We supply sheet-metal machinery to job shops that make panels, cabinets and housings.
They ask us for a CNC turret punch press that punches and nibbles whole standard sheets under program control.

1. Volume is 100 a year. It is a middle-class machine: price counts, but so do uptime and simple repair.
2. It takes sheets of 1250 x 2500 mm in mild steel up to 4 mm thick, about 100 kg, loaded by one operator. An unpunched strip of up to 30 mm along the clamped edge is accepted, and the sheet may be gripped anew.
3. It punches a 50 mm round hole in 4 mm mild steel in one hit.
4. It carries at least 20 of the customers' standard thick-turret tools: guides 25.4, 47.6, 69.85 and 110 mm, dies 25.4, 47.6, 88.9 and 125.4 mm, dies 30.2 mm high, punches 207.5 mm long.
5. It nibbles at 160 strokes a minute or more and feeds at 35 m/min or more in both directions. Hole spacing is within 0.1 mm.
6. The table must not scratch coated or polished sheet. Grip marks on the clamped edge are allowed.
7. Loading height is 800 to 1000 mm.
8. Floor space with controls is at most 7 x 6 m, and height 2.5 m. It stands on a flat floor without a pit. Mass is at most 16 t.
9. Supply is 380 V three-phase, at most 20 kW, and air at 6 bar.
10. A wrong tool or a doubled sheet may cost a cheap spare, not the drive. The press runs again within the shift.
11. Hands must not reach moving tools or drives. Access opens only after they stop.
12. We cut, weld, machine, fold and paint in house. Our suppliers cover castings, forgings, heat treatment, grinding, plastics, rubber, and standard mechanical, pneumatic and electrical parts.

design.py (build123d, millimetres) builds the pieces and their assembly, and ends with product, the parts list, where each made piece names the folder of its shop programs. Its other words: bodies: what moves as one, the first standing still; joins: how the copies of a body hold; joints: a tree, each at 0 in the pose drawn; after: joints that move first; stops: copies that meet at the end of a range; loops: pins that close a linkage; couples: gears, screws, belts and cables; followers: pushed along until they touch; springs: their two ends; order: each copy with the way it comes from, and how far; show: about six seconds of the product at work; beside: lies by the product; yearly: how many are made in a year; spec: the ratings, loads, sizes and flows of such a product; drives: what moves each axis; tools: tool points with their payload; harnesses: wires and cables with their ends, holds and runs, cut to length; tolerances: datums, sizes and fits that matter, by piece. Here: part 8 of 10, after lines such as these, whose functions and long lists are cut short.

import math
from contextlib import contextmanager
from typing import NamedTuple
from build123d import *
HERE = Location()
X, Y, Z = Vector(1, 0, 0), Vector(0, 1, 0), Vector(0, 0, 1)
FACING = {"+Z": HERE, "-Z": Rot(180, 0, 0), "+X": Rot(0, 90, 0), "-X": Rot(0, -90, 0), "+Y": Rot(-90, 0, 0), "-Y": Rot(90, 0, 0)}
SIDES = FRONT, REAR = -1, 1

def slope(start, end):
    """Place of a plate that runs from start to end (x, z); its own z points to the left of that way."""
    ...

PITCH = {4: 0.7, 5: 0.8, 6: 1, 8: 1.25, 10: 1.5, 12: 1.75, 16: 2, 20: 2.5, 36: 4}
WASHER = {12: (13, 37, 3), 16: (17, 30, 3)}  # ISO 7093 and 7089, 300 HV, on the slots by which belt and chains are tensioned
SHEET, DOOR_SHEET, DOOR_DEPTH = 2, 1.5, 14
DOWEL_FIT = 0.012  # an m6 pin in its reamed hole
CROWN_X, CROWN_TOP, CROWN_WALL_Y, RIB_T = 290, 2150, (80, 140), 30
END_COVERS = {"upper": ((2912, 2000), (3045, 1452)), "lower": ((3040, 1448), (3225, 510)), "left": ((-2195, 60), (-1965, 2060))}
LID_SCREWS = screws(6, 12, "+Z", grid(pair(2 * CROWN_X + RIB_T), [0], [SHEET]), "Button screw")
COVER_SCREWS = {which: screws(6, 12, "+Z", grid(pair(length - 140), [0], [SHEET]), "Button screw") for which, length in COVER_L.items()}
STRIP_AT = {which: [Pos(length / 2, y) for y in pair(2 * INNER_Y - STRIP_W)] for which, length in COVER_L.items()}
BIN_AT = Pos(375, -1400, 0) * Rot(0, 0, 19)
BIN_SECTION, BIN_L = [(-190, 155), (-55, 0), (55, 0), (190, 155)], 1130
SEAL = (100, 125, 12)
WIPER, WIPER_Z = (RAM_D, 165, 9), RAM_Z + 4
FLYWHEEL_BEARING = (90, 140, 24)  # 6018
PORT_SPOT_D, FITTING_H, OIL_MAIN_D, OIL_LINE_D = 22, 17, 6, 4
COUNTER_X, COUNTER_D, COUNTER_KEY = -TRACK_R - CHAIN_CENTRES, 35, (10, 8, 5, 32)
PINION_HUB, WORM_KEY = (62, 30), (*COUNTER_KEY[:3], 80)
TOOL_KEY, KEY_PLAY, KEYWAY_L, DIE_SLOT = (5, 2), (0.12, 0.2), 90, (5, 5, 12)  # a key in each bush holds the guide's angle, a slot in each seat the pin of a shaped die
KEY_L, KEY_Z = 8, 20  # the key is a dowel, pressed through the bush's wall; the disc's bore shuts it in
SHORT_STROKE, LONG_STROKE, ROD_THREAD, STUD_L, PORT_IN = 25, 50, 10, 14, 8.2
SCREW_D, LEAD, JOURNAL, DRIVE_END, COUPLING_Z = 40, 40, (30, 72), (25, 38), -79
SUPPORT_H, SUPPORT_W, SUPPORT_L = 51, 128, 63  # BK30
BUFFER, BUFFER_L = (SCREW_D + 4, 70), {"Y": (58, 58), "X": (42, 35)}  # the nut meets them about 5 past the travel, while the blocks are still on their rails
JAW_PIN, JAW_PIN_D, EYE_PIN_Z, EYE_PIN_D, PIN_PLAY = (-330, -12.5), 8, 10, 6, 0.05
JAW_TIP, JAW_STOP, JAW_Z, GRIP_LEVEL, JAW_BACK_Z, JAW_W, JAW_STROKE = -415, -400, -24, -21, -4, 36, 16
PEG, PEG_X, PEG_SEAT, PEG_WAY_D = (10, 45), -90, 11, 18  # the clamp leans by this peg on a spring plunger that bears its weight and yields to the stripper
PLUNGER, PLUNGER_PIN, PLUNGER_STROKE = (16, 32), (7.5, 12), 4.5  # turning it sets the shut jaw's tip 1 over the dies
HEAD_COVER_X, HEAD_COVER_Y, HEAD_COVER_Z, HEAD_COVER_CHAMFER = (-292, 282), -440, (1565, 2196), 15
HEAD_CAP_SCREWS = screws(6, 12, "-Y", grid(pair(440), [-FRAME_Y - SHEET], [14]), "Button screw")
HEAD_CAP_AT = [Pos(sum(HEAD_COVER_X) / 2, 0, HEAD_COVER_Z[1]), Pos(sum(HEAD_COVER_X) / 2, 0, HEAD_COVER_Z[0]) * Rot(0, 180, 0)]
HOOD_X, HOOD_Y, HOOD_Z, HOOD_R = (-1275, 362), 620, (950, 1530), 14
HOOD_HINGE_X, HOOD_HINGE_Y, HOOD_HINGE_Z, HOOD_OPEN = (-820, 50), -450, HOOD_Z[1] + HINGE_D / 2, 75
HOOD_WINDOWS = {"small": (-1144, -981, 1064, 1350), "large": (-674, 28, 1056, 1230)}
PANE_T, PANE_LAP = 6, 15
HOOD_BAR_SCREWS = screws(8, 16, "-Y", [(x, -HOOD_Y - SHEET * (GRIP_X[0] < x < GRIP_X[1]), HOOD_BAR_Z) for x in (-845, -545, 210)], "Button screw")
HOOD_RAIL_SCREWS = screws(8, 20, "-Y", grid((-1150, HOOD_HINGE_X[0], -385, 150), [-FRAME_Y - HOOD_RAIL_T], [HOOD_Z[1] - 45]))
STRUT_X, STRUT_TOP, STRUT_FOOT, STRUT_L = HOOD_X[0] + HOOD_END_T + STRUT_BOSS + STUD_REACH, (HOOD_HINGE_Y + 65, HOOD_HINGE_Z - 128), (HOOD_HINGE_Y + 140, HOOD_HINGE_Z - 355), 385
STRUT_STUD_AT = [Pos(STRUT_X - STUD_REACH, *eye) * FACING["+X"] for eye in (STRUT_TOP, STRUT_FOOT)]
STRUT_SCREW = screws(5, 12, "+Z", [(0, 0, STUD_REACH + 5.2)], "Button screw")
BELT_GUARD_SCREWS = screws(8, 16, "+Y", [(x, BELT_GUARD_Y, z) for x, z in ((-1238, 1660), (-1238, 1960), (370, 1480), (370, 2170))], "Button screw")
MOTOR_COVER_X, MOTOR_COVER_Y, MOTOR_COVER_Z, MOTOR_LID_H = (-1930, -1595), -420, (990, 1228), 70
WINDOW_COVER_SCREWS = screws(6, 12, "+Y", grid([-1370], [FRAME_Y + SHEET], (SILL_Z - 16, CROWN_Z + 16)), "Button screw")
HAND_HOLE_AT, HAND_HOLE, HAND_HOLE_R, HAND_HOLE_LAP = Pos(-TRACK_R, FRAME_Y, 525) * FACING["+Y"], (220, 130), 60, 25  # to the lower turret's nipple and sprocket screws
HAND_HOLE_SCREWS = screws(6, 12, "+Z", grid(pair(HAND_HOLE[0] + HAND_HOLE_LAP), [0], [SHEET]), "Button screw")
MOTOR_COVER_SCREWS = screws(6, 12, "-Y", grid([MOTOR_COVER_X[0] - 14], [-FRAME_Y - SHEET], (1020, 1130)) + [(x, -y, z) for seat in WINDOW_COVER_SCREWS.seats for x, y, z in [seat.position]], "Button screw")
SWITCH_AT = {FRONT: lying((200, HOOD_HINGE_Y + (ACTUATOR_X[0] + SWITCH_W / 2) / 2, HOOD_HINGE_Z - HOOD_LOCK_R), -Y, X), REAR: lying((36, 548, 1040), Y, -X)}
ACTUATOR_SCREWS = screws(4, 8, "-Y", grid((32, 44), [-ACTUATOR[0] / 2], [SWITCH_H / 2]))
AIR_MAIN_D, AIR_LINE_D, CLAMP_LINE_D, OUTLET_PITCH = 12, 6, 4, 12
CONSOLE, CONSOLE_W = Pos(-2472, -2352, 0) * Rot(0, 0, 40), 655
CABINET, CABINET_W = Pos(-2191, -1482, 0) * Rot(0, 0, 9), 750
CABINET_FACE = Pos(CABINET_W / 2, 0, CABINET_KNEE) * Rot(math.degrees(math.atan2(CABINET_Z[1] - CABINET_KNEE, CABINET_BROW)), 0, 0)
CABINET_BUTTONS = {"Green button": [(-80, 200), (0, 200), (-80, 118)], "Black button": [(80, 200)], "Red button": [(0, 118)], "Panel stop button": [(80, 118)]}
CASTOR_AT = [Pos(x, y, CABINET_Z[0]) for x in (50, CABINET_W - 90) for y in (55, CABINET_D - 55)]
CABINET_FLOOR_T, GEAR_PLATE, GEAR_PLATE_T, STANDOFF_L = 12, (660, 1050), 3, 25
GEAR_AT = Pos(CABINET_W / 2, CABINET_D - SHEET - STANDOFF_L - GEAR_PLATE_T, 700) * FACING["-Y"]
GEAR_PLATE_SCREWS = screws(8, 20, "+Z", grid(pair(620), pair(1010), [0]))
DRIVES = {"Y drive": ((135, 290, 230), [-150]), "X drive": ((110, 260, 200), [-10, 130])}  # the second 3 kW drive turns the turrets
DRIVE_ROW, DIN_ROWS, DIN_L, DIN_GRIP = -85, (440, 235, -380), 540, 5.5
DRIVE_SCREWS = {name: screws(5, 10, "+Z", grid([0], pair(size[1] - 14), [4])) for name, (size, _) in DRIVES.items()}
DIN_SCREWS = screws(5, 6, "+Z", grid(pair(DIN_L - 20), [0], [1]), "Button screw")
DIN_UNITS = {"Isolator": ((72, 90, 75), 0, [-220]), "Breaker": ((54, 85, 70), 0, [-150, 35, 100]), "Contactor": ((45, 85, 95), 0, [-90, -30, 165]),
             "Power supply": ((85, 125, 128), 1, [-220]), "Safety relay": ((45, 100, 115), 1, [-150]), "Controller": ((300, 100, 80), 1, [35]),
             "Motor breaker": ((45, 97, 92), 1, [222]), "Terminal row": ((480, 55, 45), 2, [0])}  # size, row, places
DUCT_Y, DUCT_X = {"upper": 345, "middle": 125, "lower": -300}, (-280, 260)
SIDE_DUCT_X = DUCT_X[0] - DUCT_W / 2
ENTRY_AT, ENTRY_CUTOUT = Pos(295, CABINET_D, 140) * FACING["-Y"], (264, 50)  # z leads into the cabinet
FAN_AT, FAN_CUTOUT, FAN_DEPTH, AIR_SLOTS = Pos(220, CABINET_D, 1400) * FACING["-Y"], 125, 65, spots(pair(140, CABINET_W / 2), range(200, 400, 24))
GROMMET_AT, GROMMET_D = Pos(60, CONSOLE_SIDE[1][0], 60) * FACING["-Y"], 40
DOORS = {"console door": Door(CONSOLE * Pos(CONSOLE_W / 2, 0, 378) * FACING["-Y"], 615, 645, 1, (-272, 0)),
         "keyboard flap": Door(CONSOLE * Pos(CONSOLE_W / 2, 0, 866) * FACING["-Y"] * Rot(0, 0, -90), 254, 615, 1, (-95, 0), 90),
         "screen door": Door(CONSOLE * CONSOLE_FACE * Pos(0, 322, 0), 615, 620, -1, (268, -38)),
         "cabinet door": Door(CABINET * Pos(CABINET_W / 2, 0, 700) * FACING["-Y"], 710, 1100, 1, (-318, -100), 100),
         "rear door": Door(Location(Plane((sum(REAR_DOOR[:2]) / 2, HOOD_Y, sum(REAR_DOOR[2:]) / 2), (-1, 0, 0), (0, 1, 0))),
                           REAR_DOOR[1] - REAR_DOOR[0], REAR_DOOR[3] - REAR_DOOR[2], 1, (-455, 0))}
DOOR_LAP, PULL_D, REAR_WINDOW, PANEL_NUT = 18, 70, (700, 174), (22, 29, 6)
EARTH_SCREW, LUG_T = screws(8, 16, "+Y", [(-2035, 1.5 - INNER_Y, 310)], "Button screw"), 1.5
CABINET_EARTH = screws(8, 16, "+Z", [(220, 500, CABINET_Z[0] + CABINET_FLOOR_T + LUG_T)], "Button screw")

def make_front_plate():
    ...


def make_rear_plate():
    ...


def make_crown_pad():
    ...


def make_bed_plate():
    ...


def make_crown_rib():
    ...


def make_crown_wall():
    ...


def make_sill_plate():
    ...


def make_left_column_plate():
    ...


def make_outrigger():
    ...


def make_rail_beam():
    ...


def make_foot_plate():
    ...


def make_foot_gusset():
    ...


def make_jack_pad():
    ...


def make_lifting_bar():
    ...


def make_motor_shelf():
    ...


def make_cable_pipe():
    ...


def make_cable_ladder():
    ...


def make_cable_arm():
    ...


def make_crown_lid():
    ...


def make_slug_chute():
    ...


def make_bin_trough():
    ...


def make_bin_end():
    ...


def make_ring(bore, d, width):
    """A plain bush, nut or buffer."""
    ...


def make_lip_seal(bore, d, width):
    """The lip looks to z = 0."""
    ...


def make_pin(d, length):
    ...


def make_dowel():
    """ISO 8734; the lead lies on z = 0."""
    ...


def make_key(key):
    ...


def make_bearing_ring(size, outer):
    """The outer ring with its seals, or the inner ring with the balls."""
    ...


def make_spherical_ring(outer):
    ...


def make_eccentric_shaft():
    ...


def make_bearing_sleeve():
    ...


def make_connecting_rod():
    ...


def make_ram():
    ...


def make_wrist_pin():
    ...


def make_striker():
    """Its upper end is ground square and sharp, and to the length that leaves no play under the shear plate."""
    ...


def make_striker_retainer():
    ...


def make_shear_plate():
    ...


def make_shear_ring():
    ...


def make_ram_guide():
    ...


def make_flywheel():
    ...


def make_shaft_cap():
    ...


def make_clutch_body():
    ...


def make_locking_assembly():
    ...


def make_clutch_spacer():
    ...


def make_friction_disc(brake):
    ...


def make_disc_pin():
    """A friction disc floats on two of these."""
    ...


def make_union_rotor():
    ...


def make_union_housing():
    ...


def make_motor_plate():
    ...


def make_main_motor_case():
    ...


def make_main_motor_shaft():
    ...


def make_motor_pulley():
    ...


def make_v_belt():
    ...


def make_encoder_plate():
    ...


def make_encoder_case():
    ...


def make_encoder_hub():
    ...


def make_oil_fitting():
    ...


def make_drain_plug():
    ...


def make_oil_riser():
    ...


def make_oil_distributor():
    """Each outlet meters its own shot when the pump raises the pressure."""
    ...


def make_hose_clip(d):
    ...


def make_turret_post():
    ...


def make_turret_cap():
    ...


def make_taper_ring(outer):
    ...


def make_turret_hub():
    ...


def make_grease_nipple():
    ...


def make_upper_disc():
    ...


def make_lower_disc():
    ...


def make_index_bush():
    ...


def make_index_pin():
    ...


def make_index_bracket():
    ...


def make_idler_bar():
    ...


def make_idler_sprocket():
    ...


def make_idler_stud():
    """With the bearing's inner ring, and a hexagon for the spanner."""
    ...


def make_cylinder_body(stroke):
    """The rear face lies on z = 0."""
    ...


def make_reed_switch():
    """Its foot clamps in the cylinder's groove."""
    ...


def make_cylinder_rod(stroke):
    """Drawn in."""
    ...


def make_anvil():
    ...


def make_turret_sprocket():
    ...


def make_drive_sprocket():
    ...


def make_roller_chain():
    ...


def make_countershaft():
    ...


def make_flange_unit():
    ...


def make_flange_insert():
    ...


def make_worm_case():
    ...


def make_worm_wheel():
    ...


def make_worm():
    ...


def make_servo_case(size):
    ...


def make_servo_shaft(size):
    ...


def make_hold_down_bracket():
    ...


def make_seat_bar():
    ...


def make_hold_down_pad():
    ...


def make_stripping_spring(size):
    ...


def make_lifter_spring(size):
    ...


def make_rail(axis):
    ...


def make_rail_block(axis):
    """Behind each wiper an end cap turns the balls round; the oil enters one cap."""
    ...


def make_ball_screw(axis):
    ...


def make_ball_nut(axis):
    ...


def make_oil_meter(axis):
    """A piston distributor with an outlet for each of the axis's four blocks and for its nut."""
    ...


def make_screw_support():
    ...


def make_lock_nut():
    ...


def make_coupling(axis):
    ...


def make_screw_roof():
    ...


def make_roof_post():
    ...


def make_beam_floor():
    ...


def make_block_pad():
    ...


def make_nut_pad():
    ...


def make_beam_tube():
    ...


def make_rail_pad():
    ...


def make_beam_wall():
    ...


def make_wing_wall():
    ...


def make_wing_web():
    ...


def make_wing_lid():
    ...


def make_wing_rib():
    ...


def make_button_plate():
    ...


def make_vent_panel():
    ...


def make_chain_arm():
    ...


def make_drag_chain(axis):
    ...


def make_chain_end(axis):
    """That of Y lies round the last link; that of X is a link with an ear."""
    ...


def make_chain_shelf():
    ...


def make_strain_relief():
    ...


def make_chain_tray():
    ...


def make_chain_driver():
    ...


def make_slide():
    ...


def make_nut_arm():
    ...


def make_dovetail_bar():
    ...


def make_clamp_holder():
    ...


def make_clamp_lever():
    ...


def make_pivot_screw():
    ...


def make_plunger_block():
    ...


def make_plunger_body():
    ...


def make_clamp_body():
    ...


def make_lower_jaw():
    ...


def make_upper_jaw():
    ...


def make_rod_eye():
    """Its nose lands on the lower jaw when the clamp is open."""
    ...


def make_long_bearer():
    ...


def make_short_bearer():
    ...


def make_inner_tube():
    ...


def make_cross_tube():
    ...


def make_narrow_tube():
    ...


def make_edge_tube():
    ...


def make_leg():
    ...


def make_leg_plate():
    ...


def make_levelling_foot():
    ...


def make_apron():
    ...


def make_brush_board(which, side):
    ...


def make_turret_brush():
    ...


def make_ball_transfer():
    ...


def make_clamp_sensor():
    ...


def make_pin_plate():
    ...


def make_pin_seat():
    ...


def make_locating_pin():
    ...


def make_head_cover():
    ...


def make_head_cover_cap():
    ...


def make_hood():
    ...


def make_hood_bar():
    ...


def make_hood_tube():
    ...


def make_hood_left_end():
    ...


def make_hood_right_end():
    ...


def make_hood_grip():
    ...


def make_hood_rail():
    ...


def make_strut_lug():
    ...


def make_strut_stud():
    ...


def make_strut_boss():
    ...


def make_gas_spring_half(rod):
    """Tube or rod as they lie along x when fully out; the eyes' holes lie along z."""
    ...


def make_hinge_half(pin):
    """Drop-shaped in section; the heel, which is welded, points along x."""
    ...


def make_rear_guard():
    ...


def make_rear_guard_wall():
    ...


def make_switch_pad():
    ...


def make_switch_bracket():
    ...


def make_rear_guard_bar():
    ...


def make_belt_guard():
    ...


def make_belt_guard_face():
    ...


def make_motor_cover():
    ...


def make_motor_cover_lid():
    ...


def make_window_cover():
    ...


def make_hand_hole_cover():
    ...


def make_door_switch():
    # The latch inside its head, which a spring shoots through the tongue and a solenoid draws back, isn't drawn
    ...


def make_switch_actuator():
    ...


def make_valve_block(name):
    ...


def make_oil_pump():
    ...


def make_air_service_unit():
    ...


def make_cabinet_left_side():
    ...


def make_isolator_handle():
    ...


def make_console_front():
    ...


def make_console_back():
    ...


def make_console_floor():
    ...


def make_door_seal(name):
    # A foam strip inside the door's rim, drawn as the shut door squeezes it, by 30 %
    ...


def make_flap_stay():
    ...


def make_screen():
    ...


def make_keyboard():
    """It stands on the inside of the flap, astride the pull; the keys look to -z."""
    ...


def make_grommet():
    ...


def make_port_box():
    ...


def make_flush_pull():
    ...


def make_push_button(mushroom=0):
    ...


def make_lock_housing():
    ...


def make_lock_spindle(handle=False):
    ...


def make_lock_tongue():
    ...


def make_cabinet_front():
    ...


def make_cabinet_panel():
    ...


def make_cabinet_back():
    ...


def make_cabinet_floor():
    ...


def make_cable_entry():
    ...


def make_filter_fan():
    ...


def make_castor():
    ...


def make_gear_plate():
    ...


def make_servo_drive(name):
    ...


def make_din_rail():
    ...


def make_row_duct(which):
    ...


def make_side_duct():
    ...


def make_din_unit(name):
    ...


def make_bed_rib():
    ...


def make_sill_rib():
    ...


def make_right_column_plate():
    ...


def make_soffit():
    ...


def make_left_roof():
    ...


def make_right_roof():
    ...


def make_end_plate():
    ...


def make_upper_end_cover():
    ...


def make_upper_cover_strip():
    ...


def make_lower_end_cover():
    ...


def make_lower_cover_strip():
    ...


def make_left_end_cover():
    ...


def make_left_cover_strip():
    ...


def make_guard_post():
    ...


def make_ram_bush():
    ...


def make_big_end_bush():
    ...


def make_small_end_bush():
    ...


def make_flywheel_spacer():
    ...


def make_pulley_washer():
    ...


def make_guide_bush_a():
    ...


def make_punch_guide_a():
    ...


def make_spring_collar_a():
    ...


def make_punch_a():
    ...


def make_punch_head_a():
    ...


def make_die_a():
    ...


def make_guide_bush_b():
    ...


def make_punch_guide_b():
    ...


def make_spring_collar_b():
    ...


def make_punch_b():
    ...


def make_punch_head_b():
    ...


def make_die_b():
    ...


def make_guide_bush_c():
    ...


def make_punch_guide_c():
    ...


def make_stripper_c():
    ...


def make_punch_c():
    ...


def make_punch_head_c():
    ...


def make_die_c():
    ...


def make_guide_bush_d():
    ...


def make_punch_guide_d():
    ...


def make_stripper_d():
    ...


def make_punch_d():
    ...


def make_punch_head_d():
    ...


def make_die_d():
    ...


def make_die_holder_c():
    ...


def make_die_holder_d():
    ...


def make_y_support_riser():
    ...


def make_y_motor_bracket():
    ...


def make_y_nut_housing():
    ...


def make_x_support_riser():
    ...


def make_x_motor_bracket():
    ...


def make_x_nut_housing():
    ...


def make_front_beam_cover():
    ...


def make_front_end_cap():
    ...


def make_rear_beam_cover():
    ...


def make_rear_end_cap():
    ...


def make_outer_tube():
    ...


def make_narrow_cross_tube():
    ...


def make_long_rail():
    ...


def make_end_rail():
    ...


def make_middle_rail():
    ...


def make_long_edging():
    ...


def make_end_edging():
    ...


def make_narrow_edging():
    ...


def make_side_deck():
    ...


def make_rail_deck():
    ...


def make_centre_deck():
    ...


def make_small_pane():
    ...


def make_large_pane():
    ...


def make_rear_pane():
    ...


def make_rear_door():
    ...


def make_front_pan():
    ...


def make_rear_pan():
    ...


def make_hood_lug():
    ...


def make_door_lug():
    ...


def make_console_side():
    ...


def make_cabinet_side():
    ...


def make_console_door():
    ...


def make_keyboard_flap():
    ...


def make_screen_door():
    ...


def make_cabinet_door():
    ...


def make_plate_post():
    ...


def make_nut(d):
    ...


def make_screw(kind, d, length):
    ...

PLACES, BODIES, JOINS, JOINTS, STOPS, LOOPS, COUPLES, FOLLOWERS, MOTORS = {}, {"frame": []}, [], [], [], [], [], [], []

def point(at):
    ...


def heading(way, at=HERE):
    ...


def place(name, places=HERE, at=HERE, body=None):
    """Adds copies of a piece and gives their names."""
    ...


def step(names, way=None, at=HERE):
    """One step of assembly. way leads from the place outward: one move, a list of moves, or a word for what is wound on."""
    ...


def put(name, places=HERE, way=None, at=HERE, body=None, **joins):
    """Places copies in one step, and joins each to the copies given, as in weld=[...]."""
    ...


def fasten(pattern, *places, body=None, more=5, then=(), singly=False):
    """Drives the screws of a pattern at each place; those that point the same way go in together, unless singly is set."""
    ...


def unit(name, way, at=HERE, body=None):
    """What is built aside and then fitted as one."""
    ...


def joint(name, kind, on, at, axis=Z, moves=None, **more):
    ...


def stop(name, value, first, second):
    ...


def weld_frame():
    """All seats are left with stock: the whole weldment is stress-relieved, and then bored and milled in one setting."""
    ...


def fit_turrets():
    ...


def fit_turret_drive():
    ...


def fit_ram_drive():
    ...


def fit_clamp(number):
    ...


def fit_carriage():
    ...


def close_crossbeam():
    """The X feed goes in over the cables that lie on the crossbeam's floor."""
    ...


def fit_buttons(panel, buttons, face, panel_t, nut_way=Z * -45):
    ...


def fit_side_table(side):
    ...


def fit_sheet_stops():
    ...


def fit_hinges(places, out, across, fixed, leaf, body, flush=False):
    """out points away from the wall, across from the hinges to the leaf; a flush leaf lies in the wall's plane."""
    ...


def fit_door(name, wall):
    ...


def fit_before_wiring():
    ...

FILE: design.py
def fit_guards():
    fasten(EARTH_SCREW)
    fasten(CABINET_EARTH, CABINET, more=100, then=[Vector(heading(Y * -600, CABINET))])
    close_crossbeam()
    put("Crown lid", Pos(0, 0, CROWN_TOP), Z * 100)
    fasten(LID_SCREWS, Pos(0, 0, CROWN_TOP))
    for which, line in END_COVERS.items():
        put(f"{which.title()} end cover", HERE, Z * 100, slope(*line))
        fasten(COVER_SCREWS[which], *[slope(*line) * at for at in STRIP_AT[which]])
    with unit("head cover", Y * -200):
        cover = put("Head cover", Pos(sum(HEAD_COVER_X) / 2, 0, 0))
        for at in HEAD_CAP_AT:
            put("Head cover cap", HERE, Z * 20, at, weld=cover)
    fasten(HEAD_CAP_SCREWS, *HEAD_CAP_AT)
    with unit("motor cover", Y * -200):
        put("Motor cover lid", Pos(0, 0, MOTOR_COVER_Z[1] + SHEET), Z * 80, weld=put("Motor cover"))
    fasten(MOTOR_COVER_SCREWS)
    put("Window cover", HERE, Y * 100)
    fasten(WINDOW_COVER_SCREWS)
    put("Hand hole cover", HAND_HOLE_AT, Y * 100)
    fasten(HAND_HOLE_SCREWS, HAND_HOLE_AT)
    with unit("belt guard", Y * 400):
        put("Belt guard face", HERE, Y * 20, weld=put("Belt guard"))
    fasten(BELT_GUARD_SCREWS)
    top, foot = Vector(STRUT_X, *STRUT_TOP), Vector(STRUT_X, *STRUT_FOOT)
    rail = put("Hood rail", HERE, Y * -200)
    fasten(HOOD_RAIL_SCREWS)
    with unit("hood", Y * -400, body="hood"):
        hood = put("Hood")
        end = put("Hood left end", HERE, X * -20, weld=hood)
        right = put("Hood right end", HERE, X * 130, weld=hood)
        put("Hood lug", SWITCH_AT[FRONT], Y * 400, weld=hood + right)
        put("Switch actuator", SWITCH_AT[FRONT], Y * 300)
        fasten(ACTUATOR_SCREWS, SWITCH_AT[FRONT])
        put("Hood tube", HERE, Y * 250, weld=hood + end + right)
        put("Hood grip", HERE, Y * -20, weld=hood)
        put("Hood bar", HERE, Y * 20)
        fasten(HOOD_BAR_SCREWS)
        put("Strut boss", STRUT_STUD_AT[1], X * 40, weld=end)
        for which, (left, right, low, high) in HOOD_WINDOWS.items():
            put(f"{which.title()} pane", Pos((left + right) / 2, SHEET + PANE_T - HOOD_Y, (low + high) / 2) * FACING["-Y"], Y * 20, glue=hood)
    axis = [Pos(x, HOOD_HINGE_Y, HOOD_HINGE_Z) * FACING[way] for x, way in zip(HOOD_HINGE_X, ("-X", "+X"))]
    fit_hinges(axis, Z, -Y, rail, hood, "hood", flush=True)
    tube_at, rod_at = Location(Plane(top, foot - top, X)), Location(Plane(foot, foot - top, X)) * Pos(-STRUT_L, 0)
    to_rear_door = [X * 1360, Z * -190, Y * 815, Z * 135, X * -450]  # with the hood shut
    strut = step(place("Gas spring", tube_at, body="strut") + place("Gas spring rod", rod_at, body="strut rod"), to_rear_door)
    fasten(STRUT_SCREW, STRUT_STUD_AT[0], then=[X * 1030, Z * -105])
    fasten(STRUT_SCREW, STRUT_STUD_AT[1], body="hood", then=[X * 1030])
    joint("hood", "hinge", "frame", axis[0], range=[0, HOOD_OPEN], holds_by=strut)  # open, the spring is fully out and gives 112 N m against the hood's 93
    stop("hood", 0, end[0], "Front plate-1")
    joint("strut", "hinge", "frame", Pos(top), X)
    joint("strut rod", "slide", "strut", tube_at, X)
    LOOPS.append({"between": ["strut rod", "hood"], "at": list(foot), "axis": list(X)})
    for name in reversed(DOORS):
        fit_door(name, [{"rear door": "Rear guard wall-1", "cabinet door": "Cabinet front-1"}.get(name, "Console front-1")])


def fit_enclosure(word, at, width, skins, first="side"):
    """Skins welded between two side sheets."""
    left = put(f"{word} {first}", at)
    walls = [put(f"{word} {skin}", HERE, X * (width + 10), at, weld=left)[0] for skin in skins]
    put(f"{word} side", Pos(width - SHEET, 0, 0), X * 20, at, weld=walls)
    return walls


def fit_controls():
    with unit("cabinet", X * -400):
        _, _, back, _ = fit_enclosure("Cabinet", CABINET, CABINET_W, ("front", "panel", "back", "floor"), "left side")
        put("Castor", CASTOR_AT, Z * -20, CABINET)
        put("Cable entry", HERE, Z * -30, CABINET * ENTRY_AT, clamp=[back])
        put("Filter fan", HERE, Z * -80, CABINET * FAN_AT, clamp=[back])
        fit_buttons("cabinet", CABINET_BUTTONS, CABINET * CABINET_FACE, SHEET, Z * -550)
        plate = CABINET * GEAR_AT
        put("Plate post", [seat * Pos(0, 0, -GEAR_PLATE_T - STANDOFF_L) for seat in GEAR_PLATE_SCREWS.seats], Z * 40, plate, weld=[back])
        with unit("gear plate", Z * 750, plate):
            board = put("Gear plate", plate)
            put("Side duct", Pos(SIDE_DUCT_X, 0) * Rot(0, 0, 90), Z * 70, plate, glue=board)
            for which, y in DUCT_Y.items():
                put(f"{which.title()} duct", Pos(0, y), Z * 70, plate, glue=board)
            for name, (_, xs) in DRIVES.items():
                row = [plate * Pos(x, DRIVE_ROW) for x in xs]
                put(name, row, Vector(heading(Z * 50, plate)))
                fasten(DRIVE_SCREWS[name], *row)
            rails = put("Din rail", [Pos(0, y) for y in DIN_ROWS], Z * 20, plate)
            fasten(DIN_SCREWS, *[plate * Pos(0, y) for y in DIN_ROWS])
            for name, (_, row, xs) in DIN_UNITS.items():
                put(name, [Pos(x, DIN_ROWS[row], 7.5 - DIN_GRIP) for x in xs], Z * 20, plate, snap=[rails[row]])
        fasten(GEAR_PLATE_SCREWS, plate)
        put("Isolator handle", HERE, X * -150, CABINET, clamp=["Cabinet left side-1"])
    with unit("console", Y * -400):
        _, back, _ = fit_enclosure("Console", CONSOLE, CONSOLE_W, ("front", "back", "floor"))
        put("Grommet", HERE, Z * -30, CONSOLE * GROMMET_AT, clamp=[back])
    with unit("slug bin", Y * -300, BIN_AT):
        trough = put("Bin trough", BIN_AT)
        put("Bin end", [HERE, Pos(0, BIN_L - SHEET, 0)], Z * 170, BIN_AT, weld=trough)


def lay_out():
    weld_frame()
    fit_turrets()
    fit_turret_drive()
    fit_ram_drive()
    fit_carriage()
    for side in SIDES:
        fit_side_table(side)
    for number in (1, 2):
        fit_clamp(number)
    fit_sheet_stops()
    fit_controls()
    fit_before_wiring()
    fit_guards()


def copies(name, piece):
    return [at * piece for at in PLACES[name]]


lay_out()

if __name__ == "__main__":
    assembly = Compound(children=[
        *copies("Rear plate", make_rear_plate()),  # Rear plate
        *copies("Front plate", make_front_plate()),  # Front plate
        *copies("Crown pad", make_crown_pad()),  # Crown pad
        *copies("Crown rib", make_crown_rib()),  # Crown rib
        *copies("Crown wall", make_crown_wall()),  # Crown wall
        *copies("Motor shelf", make_motor_shelf()),  # Motor shelf
        *copies("Cable pipe", make_cable_pipe()),  # Cable pipe
        *copies("Cable ladder", make_cable_ladder()),  # Cable ladder
        *copies("Rear guard bar", make_rear_guard_bar()),  # Rear guard bar
        *copies("Bed plate", make_bed_plate()),  # Bed plate
        *copies("Sill plate", make_sill_plate()),  # Sill plate
        *copies("Left column plate", make_left_column_plate()),  # Left column plate
        *copies("Outrigger", make_outrigger()),  # Outrigger
        *copies("Rail beam", make_rail_beam()),  # Rail beam
        *copies("Foot gusset", make_foot_gusset()),  # Foot gusset
        *copies("Chain shelf", make_chain_shelf()),  # Chain shelf
        *copies("Cable arm", make_cable_arm()),  # Cable arm
        *copies("Foot plate", make_foot_plate()),  # Foot plate
        *copies("Bed rib", make_bed_rib()),  # Bed rib
        *copies("Sill rib", make_sill_rib()),  # Sill rib
        *copies("Right column plate", make_right_column_plate()),  # Right column plate
        *copies("Soffit", make_soffit()),  # Soffit
        *copies("Left roof", make_left_roof()),  # Left roof
        *copies("Lifting bar", make_lifting_bar()),  # Lifting bar
        *copies("Right roof", make_right_roof()),  # Right roof
        *copies("End plate", make_end_plate()),  # End plate
        *copies("Jack pad", make_jack_pad()),  # Jack pad
        *copies("Upper end cover", make_upper_end_cover()),  # Upper end cover
        *copies("Upper cover strip", make_upper_cover_strip()),  # Upper cover strip
        *copies("Lower end cover", make_lower_end_cover()),  # Lower end cover
        *copies("Lower cover strip", make_lower_cover_strip()),  # Lower cover strip
        *copies("Left end cover", make_left_end_cover()),  # Left end cover
        *copies("Left cover strip", make_left_cover_strip()),  # Left cover strip
        *copies("Crown lid", make_crown_lid()),  # Crown lid
        *copies("Belt guard", make_belt_guard()),  # Belt guard
        *copies("Belt guard face", make_belt_guard_face()),  # Belt guard face
        *copies("Motor cover lid", make_motor_cover_lid()),  # Motor cover lid
        *copies("Window cover", make_window_cover()),  # Window cover
        *copies("Hand hole cover", make_hand_hole_cover()),  # Hand hole cover
        *copies("Slug chute", make_slug_chute()),  # Slug chute
        *copies("Bin trough", make_bin_trough()),  # Bin trough
        *copies("Bin end", make_bin_end()),  # Bin end
        *copies("Apron", make_apron()),  # Apron
        *copies("Guard post", make_guard_post()),  # Guard post
        *copies("Eccentric shaft", make_eccentric_shaft()),  # Eccentric shaft
        *copies("Ram", make_ram()),  # Ram
        *copies("Wrist pin", make_wrist_pin()),  # Wrist pin
        *copies("Connecting rod", make_connecting_rod()),  # Connecting rod
        *copies("Bearing sleeve", make_bearing_sleeve()),  # Bearing sleeve
        *copies("Ram guide", make_ram_guide()),  # Ram guide
        *copies("Flywheel", make_flywheel()),  # Flywheel
        *copies("Motor pulley", make_motor_pulley()),  # Motor pulley
        *copies("Striker", make_striker()),  # Striker
        *copies("Striker retainer", make_striker_retainer()),  # Striker retainer
        *copies("Shear plate", make_shear_plate()),  # Shear plate
        *copies("Shear ring", make_shear_ring()),  # Shear ring
        *copies("Ram bush", make_ram_bush()),  # Ram bush
        *copies("Big end bush", make_big_end_bush()),  # Big end bush
        *copies("Small end bush", make_small_end_bush()),  # Small end bush
        *copies("Disc pin", make_disc_pin()),  # Disc pin
        *copies("Clutch spacer", make_clutch_spacer()),  # Clutch spacer
        *copies("Flywheel spacer", make_flywheel_spacer()),  # Flywheel spacer
        *copies("Pulley washer", make_pulley_washer()),  # Pulley washer
        *copies("Shaft cap", make_shaft_cap()),  # Shaft cap
        *copies("Motor plate", make_motor_plate()),  # Motor plate
        *copies("Encoder plate", make_encoder_plate()),  # Encoder plate
        *copies("Main bearing outer", make_spherical_ring(True)),  # Main bearing outer
        *copies("Main bearing inner", make_spherical_ring(False)),  # Main bearing inner

        *copies("Flywheel bearing outer", make_bearing_ring(FLYWHEEL_BEARING, True)),  # Flywheel bearing outer
        *copies("Flywheel bearing inner", make_bearing_ring(FLYWHEEL_BEARING, False)),  # Flywheel bearing inner
        *copies("Shaft seal", make_lip_seal(*SEAL)),  # Shaft seal
        *copies("Ram wiper", make_lip_seal(*WIPER)),  # Ram wiper
        *copies("Oil fitting", make_oil_fitting()),  # Oil fitting
        *copies("Oil riser", make_oil_riser()),  # Oil riser
        *copies("Drain plug", make_drain_plug()),  # Drain plug
        *copies("Oil distributor", make_oil_distributor()),  # Oil distributor
        *copies("Hose clip", make_hose_clip(2 * CLAMP_LINE_D)),  # Hose clip
        *copies("Line clip", make_hose_clip(OIL_LINE_D)),  # Line clip
        *copies("Clutch body", make_clutch_body()),  # Clutch body
        *copies("Clutch disc", make_friction_disc(False)),  # Clutch disc
        *copies("Brake disc", make_friction_disc(True)),  # Brake disc
        *copies("Union housing", make_union_housing()),  # Union housing
        *copies("Union rotor", make_union_rotor()),  # Union rotor
        *copies("Main motor", make_main_motor_case()),  # Main motor
        *copies("Main motor shaft", make_main_motor_shaft()),  # Main motor shaft
        *copies("V belt", make_v_belt()),  # V belt
        *copies("Encoder", make_encoder_case()),  # Encoder
        *copies("Encoder hub", make_encoder_hub()),  # Encoder hub
        *copies("Upper disc", make_upper_disc()),  # Upper disc
        *copies("Lower disc", make_lower_disc()),  # Lower disc
        *copies("Turret hub", make_turret_hub()),  # Turret hub
        *copies("Index bracket", make_index_bracket()),  # Index bracket
        *copies("Turret post", make_turret_post()),  # Turret post
        *copies("Turret cap", make_turret_cap()),  # Turret cap
        *copies("Anvil", make_anvil()),  # Anvil
        *copies("Turret sprocket", make_turret_sprocket()),  # Turret sprocket
        *copies("Drive sprocket", make_drive_sprocket()),  # Drive sprocket
        *copies("Countershaft", make_countershaft()),  # Countershaft
        *copies("Index bush", make_index_bush()),  # Index bush
        *copies("Index pin", make_index_pin()),  # Index pin
        *copies("Idler bar", make_idler_bar()),  # Idler bar
        *copies("Idler sprocket", make_idler_sprocket()),  # Idler sprocket
        *copies("Idler stud", make_idler_stud()),  # Idler stud
        *copies("Grease nipple", make_grease_nipple()),  # Grease nipple
        *copies("Turret bearing cup", make_taper_ring(True)),  # Turret bearing cup
        *copies("Turret bearing cone", make_taper_ring(False)),  # Turret bearing cone
        *copies("Roller chain", make_roller_chain()),  # Roller chain
        *copies("Countershaft key", make_key(COUNTER_KEY)),  # Countershaft key
        *copies("Worm key", make_key(WORM_KEY)),  # Worm key
        *copies("Locking assembly", make_locking_assembly()),  # Locking assembly
        *copies("Flange bearing", make_flange_unit()),  # Flange bearing
        *copies("Flange bearing insert", make_flange_insert()),  # Flange bearing insert
        *copies("Worm box", make_worm_case()),  # Worm box
        *copies("Worm wheel", make_worm_wheel()),  # Worm wheel
        *copies("Worm", make_worm()),  # Worm
        *copies("Servo 130", make_servo_case(130)),  # Servo 130
        *copies("Servo 130 shaft", make_servo_shaft(130)),  # Servo 130 shaft
        *copies("Servo 180", make_servo_case(180)),  # Servo 180
        *copies("Servo 180 shaft", make_servo_shaft(180)),  # Servo 180 shaft
        *copies("Short cylinder", make_cylinder_body(SHORT_STROKE)),  # Short cylinder
        *copies("Short cylinder rod", make_cylinder_rod(SHORT_STROKE)),  # Short cylinder rod
        *copies("Long cylinder", make_cylinder_body(LONG_STROKE)),  # Long cylinder
        *copies("Long cylinder rod", make_cylinder_rod(LONG_STROKE)),  # Long cylinder rod
        *copies("Reed switch", make_reed_switch()),  # Reed switch
        *copies("Hold down bracket", make_hold_down_bracket()),  # Hold down bracket
        *copies("Hold down pad", make_hold_down_pad()),  # Hold down pad
        *copies("Guide bush A", make_guide_bush_a()),  # Guide bush A
        *copies("Punch guide A", make_punch_guide_a()),  # Punch guide A
        *copies("Spring collar A", make_spring_collar_a()),  # Spring collar A
        *copies("Punch A", make_punch_a()),  # Punch A
        *copies("Punch head A", make_punch_head_a()),  # Punch head A
        *copies("Stripping spring A", make_stripping_spring("A")),  # Stripping spring A
        *copies("Lifter spring A", make_lifter_spring("A")),  # Lifter spring A
        *copies("Die A", make_die_a()),  # Die A
        *copies("Guide bush B", make_guide_bush_b()),  # Guide bush B
        *copies("Punch guide B", make_punch_guide_b()),  # Punch guide B
        *copies("Spring collar B", make_spring_collar_b()),  # Spring collar B
        *copies("Punch B", make_punch_b()),  # Punch B
        *copies("Punch head B", make_punch_head_b()),  # Punch head B
        *copies("Stripping spring B", make_stripping_spring("B")),  # Stripping spring B
        *copies("Lifter spring B", make_lifter_spring("B")),  # Lifter spring B
        *copies("Die B", make_die_b()),  # Die B
        *copies("Guide bush C", make_guide_bush_c()),  # Guide bush C
        *copies("Punch guide C", make_punch_guide_c()),  # Punch guide C
        *copies("Stripper C", make_stripper_c()),  # Stripper C
        *copies("Punch C", make_punch_c()),  # Punch C
        *copies("Punch head C", make_punch_head_c()),  # Punch head C
        *copies("Stripping spring C", make_stripping_spring("C")),  # Stripping spring C
        *copies("Lifter spring C", make_lifter_spring("C")),  # Lifter spring C
        *copies("Die C", make_die_c()),  # Die C
        *copies("Guide bush D", make_guide_bush_d()),  # Guide bush D
        *copies("Punch guide D", make_punch_guide_d()),  # Punch guide D
        *copies("Stripper D", make_stripper_d()),  # Stripper D
        *copies("Punch D", make_punch_d()),  # Punch D
        *copies("Punch head D", make_punch_head_d()),  # Punch head D
        *copies("Stripping spring D", make_stripping_spring("D")),  # Stripping spring D
        *copies("Lifter spring D", make_lifter_spring("D")),  # Lifter spring D
        *copies("Die D", make_die_d()),  # Die D
        *copies("Die holder C", make_die_holder_c()),  # Die holder C
        *copies("Die holder D", make_die_holder_d()),  # Die holder D
        *copies("Dowel", make_dowel()),  # Dowel
        *copies("Guide key", make_pin(TOOL_KEY[0] + DOWEL_FIT, KEY_L)),  # Guide key
        *copies("Y rail", make_rail("Y")),  # Y rail
        *copies("Y block", make_rail_block("Y")),  # Y block
        *copies("X rail", make_rail("X")),  # X rail
        *copies("X block", make_rail_block("X")),  # X block
        *copies("Y ball screw", make_ball_screw("Y")),  # Y ball screw
        *copies("Y ball nut", make_ball_nut("Y")),  # Y ball nut
        *copies("Y oil distributor", make_oil_meter("Y")),  # Y oil distributor
        *copies("Y coupling", make_coupling("Y")),  # Y coupling
        *copies("Y support riser", make_y_support_riser()),  # Y support riser
        *copies("Y motor bracket", make_y_motor_bracket()),  # Y motor bracket
        *copies("Y nut housing", make_y_nut_housing()),  # Y nut housing
        *copies("Screw roof", make_screw_roof()),  # Screw roof
        *copies("Roof post", make_roof_post()),  # Roof post
        *copies("X ball screw", make_ball_screw("X")),  # X ball screw
        *copies("X ball nut", make_ball_nut("X")),  # X ball nut
        *copies("X oil distributor", make_oil_meter("X")),  # X oil distributor
        *copies("X coupling", make_coupling("X")),  # X coupling
        *copies("X support riser", make_x_support_riser()),  # X support riser
        *copies("X motor bracket", make_x_motor_bracket()),  # X motor bracket
        *copies("X nut housing", make_x_nut_housing()),  # X nut housing
        *copies("Screw support", make_screw_support()),  # Screw support
        *copies("Screw support inner", make_ring(JOURNAL[0], 45, -SUPPORT_L)),  # Screw support inner
        *copies("Lock nut", make_lock_nut()),  # Lock nut
        *copies("Screw buffer 58", make_ring(*BUFFER, BUFFER_L["Y"][0])),  # Screw buffer 58
        *copies("Screw buffer 42", make_ring(*BUFFER, BUFFER_L["X"][0])),  # Screw buffer 42
        *copies("Screw buffer 35", make_ring(*BUFFER, BUFFER_L["X"][1])),  # Screw buffer 35
        *copies("Beam floor", make_beam_floor()),  # Beam floor
        *copies("Block pad", make_block_pad()),  # Block pad
        *copies("Nut pad", make_nut_pad()),  # Nut pad
        *copies("Beam tube", make_beam_tube()),  # Beam tube
        *copies("Rail pad", make_rail_pad()),  # Rail pad
        *copies("Beam wall", make_beam_wall()),  # Beam wall
        *copies("Wing web", make_wing_web()),  # Wing web
        *copies("Wing wall", make_wing_wall()),  # Wing wall
        *copies("Wing lid", make_wing_lid()),  # Wing lid
        *copies("Wing rib", make_wing_rib()),  # Wing rib
        *copies("Vent panel", make_vent_panel()),  # Vent panel
        *copies("Button plate", make_button_plate()),  # Button plate
        *copies("Motor cover", make_motor_cover()),  # Motor cover
        *copies("Chain arm", make_chain_arm()),  # Chain arm
        *copies("Chain tray", make_chain_tray()),  # Chain tray
        *copies("Front beam cover", make_front_beam_cover()),  # Front beam cover
        *copies("Front end cap", make_front_end_cap()),  # Front end cap
        *copies("Rear beam cover", make_rear_beam_cover()),  # Rear beam cover
        *copies("Rear end cap", make_rear_end_cap()),  # Rear end cap
        *copies("Slide", make_slide()),  # Slide
        *copies("Nut arm", make_nut_arm()),  # Nut arm
        *copies("Chain driver", make_chain_driver()),  # Chain driver
        *copies("Dovetail bar", make_dovetail_bar()),  # Dovetail bar
        *copies("Clamp body", make_clamp_body()),  # Clamp body
        *copies("Upper jaw", make_upper_jaw()),  # Upper jaw
        *copies("Lower jaw", make_lower_jaw()),  # Lower jaw
        *copies("Clamp holder", make_clamp_holder()),  # Clamp holder
        *copies("Clamp lever", make_clamp_lever()),  # Clamp lever
        *copies("Rod eye", make_rod_eye()),  # Rod eye
        *copies("Eye pin", make_pin(EYE_PIN_D + 0.05, JAW_W)),  # Eye pin
        *copies("Jaw pin", make_pin(JAW_PIN_D + DOWEL_FIT, JAW_W + 20)),  # Jaw pin
        *copies("Pivot screw", make_pivot_screw()),  # Pivot screw
        *copies("Float peg", make_pin(PEG[0] + DOWEL_FIT, PEG[1])),  # Float peg
        *copies("Plunger block", make_plunger_block()),  # Plunger block
        *copies("Spring plunger", make_plunger_body()),  # Spring plunger
        *copies("Spring plunger pin", make_pin(*PLUNGER_PIN)),  # Spring plunger pin
        *copies("Drag chain", make_drag_chain("Y")),  # Drag chain
        *copies("Drag chain end", make_chain_end("Y")),  # Drag chain end
        *copies("Hose chain", make_drag_chain("X")),  # Hose chain
        *copies("Hose chain end", make_chain_end("X")),  # Hose chain end
        *copies("Strain relief", make_strain_relief()),  # Strain relief
        *copies("Long bearer", make_long_bearer()),  # Long bearer
        *copies("Short bearer", make_short_bearer()),  # Short bearer
        *copies("Seat bar", make_seat_bar()),  # Seat bar
        *copies("Inner tube", make_inner_tube()),  # Inner tube
        *copies("Cross tube", make_cross_tube()),  # Cross tube
        *copies("Narrow tube", make_narrow_tube()),  # Narrow tube
        *copies("Edge tube", make_edge_tube()),  # Edge tube
        *copies("Pin seat", make_pin_seat()),  # Pin seat
        *copies("Leg", make_leg()),  # Leg
        *copies("Leg plate", make_leg_plate()),  # Leg plate
        *copies("Outer tube", make_outer_tube()),  # Outer tube
        *copies("Narrow cross tube", make_narrow_cross_tube()),  # Narrow cross tube
        *copies("Long rail", make_long_rail()),  # Long rail
        *copies("End rail", make_end_rail()),  # End rail
        *copies("Middle rail", make_middle_rail()),  # Middle rail
        *copies("Long edging", make_long_edging()),  # Long edging
        *copies("End edging", make_end_edging()),  # End edging
        *copies("Narrow edging", make_narrow_edging()),  # Narrow edging
        *copies("Side deck", make_side_deck()),  # Side deck
        *copies("Rail deck", make_rail_deck()),  # Rail deck
        *copies("Centre deck", make_centre_deck()),  # Centre deck
        *copies("Front short end brush", make_brush_board("short end", FRONT)),  # Front short end brush
        *copies("Front hatch brush", make_brush_board("hatch", FRONT)),  # Front hatch brush
        *copies("Front left brush", make_brush_board("left", FRONT)),  # Front left brush
        *copies("Front outer brush", make_brush_board("outer", FRONT)),  # Front outer brush
        *copies("Front middle brush", make_brush_board("middle", FRONT)),  # Front middle brush
        *copies("Front centre brush", make_brush_board("centre", FRONT)),  # Front centre brush
        *copies("Rear end brush", make_brush_board("end", REAR)),  # Rear end brush
        *copies("Rear left brush", make_brush_board("left", REAR)),  # Rear left brush
        *copies("Rear outer brush", make_brush_board("outer", REAR)),  # Rear outer brush
        *copies("Rear middle brush", make_brush_board("middle", REAR)),  # Rear middle brush
        *copies("Rear centre brush", make_brush_board("centre", REAR)),  # Rear centre brush
        *copies("Turret brush", make_turret_brush()),  # Turret brush
        *copies("Ball transfer", make_ball_transfer()),  # Ball transfer
        *copies("Levelling foot", make_levelling_foot()),  # Levelling foot
        *copies("Clamp sensor", make_clamp_sensor()),  # Clamp sensor
        *copies("Pin plate", make_pin_plate()),  # Pin plate
        *copies("Locating pin", make_locating_pin()),  # Locating pin
        *copies("Nut M10", make_nut(10)),  # Nut M10
        *copies("Nut M16", make_nut(16)),  # Nut M16
        *copies("Washer M12", make_ring(*WASHER[12])),  # Washer M12
        *copies("Washer M16", make_ring(*WASHER[16])),  # Washer M16
        *copies("Head cover", make_head_cover()),  # Head cover
        *copies("Head cover cap", make_head_cover_cap()),  # Head cover cap
        *copies("Hood", make_hood()),  # Hood
        *copies("Hood left end", make_hood_left_end()),  # Hood left end
        *copies("Hood right end", make_hood_right_end()),  # Hood right end
        *copies("Hood grip", make_hood_grip()),  # Hood grip
        *copies("Hood tube", make_hood_tube()),  # Hood tube
        *copies("Switch pad", make_switch_pad()),  # Switch pad
        *copies("Switch bracket", make_switch_bracket()),  # Switch bracket
        *copies("Hood lug", make_hood_lug()),  # Hood lug
        *copies("Door lug", make_door_lug()),  # Door lug
        *copies("Hood bar", make_hood_bar()),  # Hood bar
        *copies("Rear guard", make_rear_guard()),  # Rear guard
        *copies("Rear guard wall", make_rear_guard_wall()),  # Rear guard wall
        *copies("Front pan", make_front_pan()),  # Front pan
        *copies("Rear pan", make_rear_pan()),  # Rear pan
        *copies("Hood rail", make_hood_rail()),  # Hood rail
        *copies("Strut lug", make_strut_lug()),  # Strut lug
        *copies("Strut stud", make_strut_stud()),  # Strut stud
        *copies("Strut boss", make_strut_boss()),  # Strut boss
        *copies("Small pane", make_small_pane()),  # Small pane
        *copies("Large pane", make_large_pane()),  # Large pane
        *copies("Rear pane", make_rear_pane()),  # Rear pane
        *copies("Rear door", make_rear_door()),  # Rear door
        *copies("Gas spring", make_gas_spring_half(False)),  # Gas spring
        *copies("Gas spring rod", make_gas_spring_half(True)),  # Gas spring rod
        *copies("Hinge pin half", make_hinge_half(True)),  # Hinge pin half
        *copies("Hinge socket half", make_hinge_half(False)),  # Hinge socket half
        *copies("Door switch", make_door_switch()),  # Door switch
        *copies("Switch actuator", make_switch_actuator()),  # Switch actuator
        *copies("Oil pump", make_oil_pump()),  # Oil pump
        *copies("Air service unit", make_air_service_unit()),  # Air service unit
        *copies("Valve island", make_valve_block("Valve island")),  # Valve island
        *copies("Clutch valve", make_valve_block("Clutch valve")),  # Clutch valve
        *copies("Console side", make_console_side()),  # Console side
        *copies("Cabinet side", make_cabinet_side()),  # Cabinet side
        *copies("Cabinet left side", make_cabinet_left_side()),  # Cabinet left side
        *copies("Console front", make_console_front()),  # Console front
        *copies("Console back", make_console_back()),  # Console back
        *copies("Console floor", make_console_floor()),  # Console floor
        *copies("Cabinet front", make_cabinet_front()),  # Cabinet front
        *copies("Cabinet back", make_cabinet_back()),  # Cabinet back
        *copies("Cabinet floor", make_cabinet_floor()),  # Cabinet floor
        *copies("Flap stay", make_flap_stay()),  # Flap stay
        *copies("Cabinet panel", make_cabinet_panel()),  # Cabinet panel
        *copies("Console door", make_console_door()),  # Console door
        *copies("Keyboard flap", make_keyboard_flap()),  # Keyboard flap
        *copies("Screen door", make_screen_door()),  # Screen door
        *copies("Cabinet door", make_cabinet_door()),  # Cabinet door
        *copies("Console door seal", make_door_seal("console door")),  # Console door seal
        *copies("Keyboard flap seal", make_door_seal("keyboard flap")),  # Keyboard flap seal
        *copies("Screen door seal", make_door_seal("screen door")),  # Screen door seal
        *copies("Cabinet door seal", make_door_seal("cabinet door")),  # Cabinet door seal
        *copies("Gear plate", make_gear_plate()),  # Gear plate
        *copies("Plate post", make_plate_post()),  # Plate post
        *copies("Screen", make_screen()),  # Screen
        *copies("Keyboard", make_keyboard()),  # Keyboard
        *copies("Grommet", make_grommet()),  # Grommet
        *copies("Port box", make_port_box()),  # Port box
        *copies("Flush pull", make_flush_pull()),  # Flush pull
        *copies("Black button", make_push_button()),  # Black button
        *copies("Green button", make_push_button()),  # Green button
        *copies("Red button", make_push_button()),  # Red button
        *copies("White button", make_push_button()),  # White button
        *copies("Yellow button", make_push_button()),  # Yellow button
        *copies("Stop button", make_push_button(40)),  # Stop button
        *copies("Panel stop button", make_push_button(30)),  # Panel stop button
        *copies("Panel nut", make_ring(*PANEL_NUT)),  # Panel nut
        *copies("Key lock housing", make_lock_housing()),  # Key lock housing
        *copies("Handle lock housing", make_lock_housing()),  # Handle lock housing
        *copies("Key lock", make_lock_spindle()),  # Key lock
        *copies("Handle lock", make_lock_spindle(True)),  # Handle lock
        *copies("Lock tongue", make_lock_tongue()),  # Lock tongue
        *copies("Castor", make_castor()),  # Castor
        *copies("Cable entry", make_cable_entry()),  # Cable entry
        *copies("Filter fan", make_filter_fan()),  # Filter fan
        *copies("Y drive", make_servo_drive("Y drive")),  # Y drive
        *copies("X drive", make_servo_drive("X drive")),  # X drive
        *copies("Din rail", make_din_rail()),  # Din rail
        *copies("Upper duct", make_row_duct("upper")),  # Upper duct
        *copies("Middle duct", make_row_duct("middle")),  # Middle duct
        *copies("Lower duct", make_row_duct("lower")),  # Lower duct
        *copies("Side duct", make_side_duct()),  # Side duct
        *copies("Isolator", make_din_unit("Isolator")),  # Isolator
        *copies("Isolator handle", make_isolator_handle()),  # Isolator handle
        *copies("Breaker", make_din_unit("Breaker")),  # Breaker
        *copies("Motor breaker", make_din_unit("Motor breaker")),  # Motor breaker
        *copies("Contactor", make_din_unit("Contactor")),  # Contactor
        *copies("Power supply", make_din_unit("Power supply")),  # Power supply
        *copies("Safety relay", make_din_unit("Safety relay")),  # Safety relay
        *copies("Controller", make_din_unit("Controller")),  # Controller
        *copies("Terminal row", make_din_unit("Terminal row")),  # Terminal row
        *copies("Button screw M4x6", make_screw("Button screw", 4, 6)),  # Button screw M4x6
        *copies("Button screw M5x6", make_screw("Button screw", 5, 6)),  # Button screw M5x6
        *copies("Button screw M5x12", make_screw("Button screw", 5, 12)),  # Button screw M5x12
        *copies("Button screw M6x8", make_screw("Button screw", 6, 8)),  # Button screw M6x8
        *copies("Button screw M6x12", make_screw("Button screw", 6, 12)),  # Button screw M6x12
        *copies("Button screw M6x25", make_screw("Button screw", 6, 25)),  # Button screw M6x25
        *copies("Button screw M8x16", make_screw("Button screw", 8, 16)),  # Button screw M8x16
        *copies("Button screw M8x35", make_screw("Button screw", 8, 35)),  # Button screw M8x35
        *copies("Cap screw M4x8", make_screw("Cap screw", 4, 8)),  # Cap screw M4x8
        *copies("Cap screw M5x10", make_screw("Cap screw", 5, 10)),  # Cap screw M5x10
        *copies("Cap screw M5x50", make_screw("Cap screw", 5, 50)),  # Cap screw M5x50
        *copies("Cap screw M6x10", make_screw("Cap screw", 6, 10)),  # Cap screw M6x10
        *copies("Cap screw M6x16", make_screw("Cap screw", 6, 16)),  # Cap screw M6x16
        *copies("Cap screw M6x30", make_screw("Cap screw", 6, 30)),  # Cap screw M6x30
        *copies("Cap screw M6x80", make_screw("Cap screw", 6, 80)),  # Cap screw M6x80
        *copies("Cap screw M6x110", make_screw("Cap screw", 6, 110)),  # Cap screw M6x110
        *copies("Cap screw M8x20", make_screw("Cap screw", 8, 20)),  # Cap screw M8x20
        *copies("Cap screw M8x30", make_screw("Cap screw", 8, 30)),  # Cap screw M8x30
        *copies("Cap screw M8x35", make_screw("Cap screw", 8, 35)),  # Cap screw M8x35
        *copies("Cap screw M8x50", make_screw("Cap screw", 8, 50)),  # Cap screw M8x50
        *copies("Cap screw M10x30", make_screw("Cap screw", 10, 30)),  # Cap screw M10x30
        *copies("Cap screw M10x35", make_screw("Cap screw", 10, 35)),  # Cap screw M10x35
        *copies("Cap screw M10x45", make_screw("Cap screw", 10, 45)),  # Cap screw M10x45
        *copies("Cap screw M10x55", make_screw("Cap screw", 10, 55)),  # Cap screw M10x55
        *copies("Cap screw M12x40", make_screw("Cap screw", 12, 40)),  # Cap screw M12x40
        *copies("Cap screw M12x55", make_screw("Cap screw", 12, 55)),  # Cap screw M12x55
        *copies("Cap screw M12x100", make_screw("Cap screw", 12, 100)),  # Cap screw M12x100
        *copies("Cap screw M12x140", make_screw("Cap screw", 12, 140)),  # Cap screw M12x140
        *copies("Cap screw M16x50", make_screw("Cap screw", 16, 50)),  # Cap screw M16x50
        *copies("Cap screw M16x60", make_screw("Cap screw", 16, 60)),  # Cap screw M16x60
        *copies("Cap screw M16x70", make_screw("Cap screw", 16, 70)),  # Cap screw M16x70
        *copies("Flange bolt M10x30", make_screw("Flange bolt", 10, 30)),  # Flange bolt M10x30
        *copies("Hex bolt M12x35", make_screw("Hex bolt", 12, 35)),  # Hex bolt M12x35
        *copies("Hex bolt M36x140", make_screw("Hex bolt", 36, 140)),  # Hex bolt M36x140
        *copies("Set screw M4x4", make_screw("Set screw", 4, 4)),  # Set screw M4x4
        *copies("Set screw M8x8", make_screw("Set screw", 8, 8)),  # Set screw M8x8
        *copies("Set screw M8x16", make_screw("Set screw", 8, 16)),  # Set screw M8x16
    ])

# ---------------------------------------------------------------- product
STEEL, DC01, STAINLESS, C45, ALLOY = "mild steel S235", "steel DC01", "stainless steel 304", "steel C45", "alloy steel 42CrMo4"
DUCTILE, BRONZE, RACE, D2, M2 = "ductile iron GJS-600", "bronze CuSn12", "bearing steel 100Cr6", "tool steel D2", "high-speed steel M2"
CASE_STEEL, CAST_STEEL, GREY_IRON = "case-hardening steel 20MnCr5", "cast steel", "cast iron GJL-300"
GREY, MID_GREY, DARK, PALE, WHITE, BLUE, BLACK = (f"{c} paint" for c in ("#c4c4c5", "#8d9092", "#44474a", "#d9dadc", "#efede8", "#0b5aa6", "#1d1d1e"))
GROUND, BLACKENED, BRIGHT, BRUSH, SMOKED = "ground steel", "blackened steel", "stainless steel", "#4d4a4b plastic", "#1c1e22 plastic"
STANDARD = {"Cap screw": "ISO4762", "Button screw": "ISO7380", "Hex bolt": "ISO4017", "Set screw": "ISO4026"}


def made(material, finish, **more):
    return {"material": material, "finish": finish, **more}


def bought(what, material, finish, grams, **more):
    return {"bought": what, "material": material, "finish": finish, "grams": grams, **more}


def thread(male, d, start, end, pitch=None, at=HERE):
    return {"male": male, "d": d, "pitch": pitch or PITCH[d], "from": point(at * Pos(0, 0, start)), "to": point(at * Pos(0, 0, end))}


def tapped(pattern, grip, spare=3, at=HERE):
    return [thread(False, pattern.d, -grip, -pattern.length - spare * PITCH[pattern.d], at=at * seat) for seat in pattern.seats]
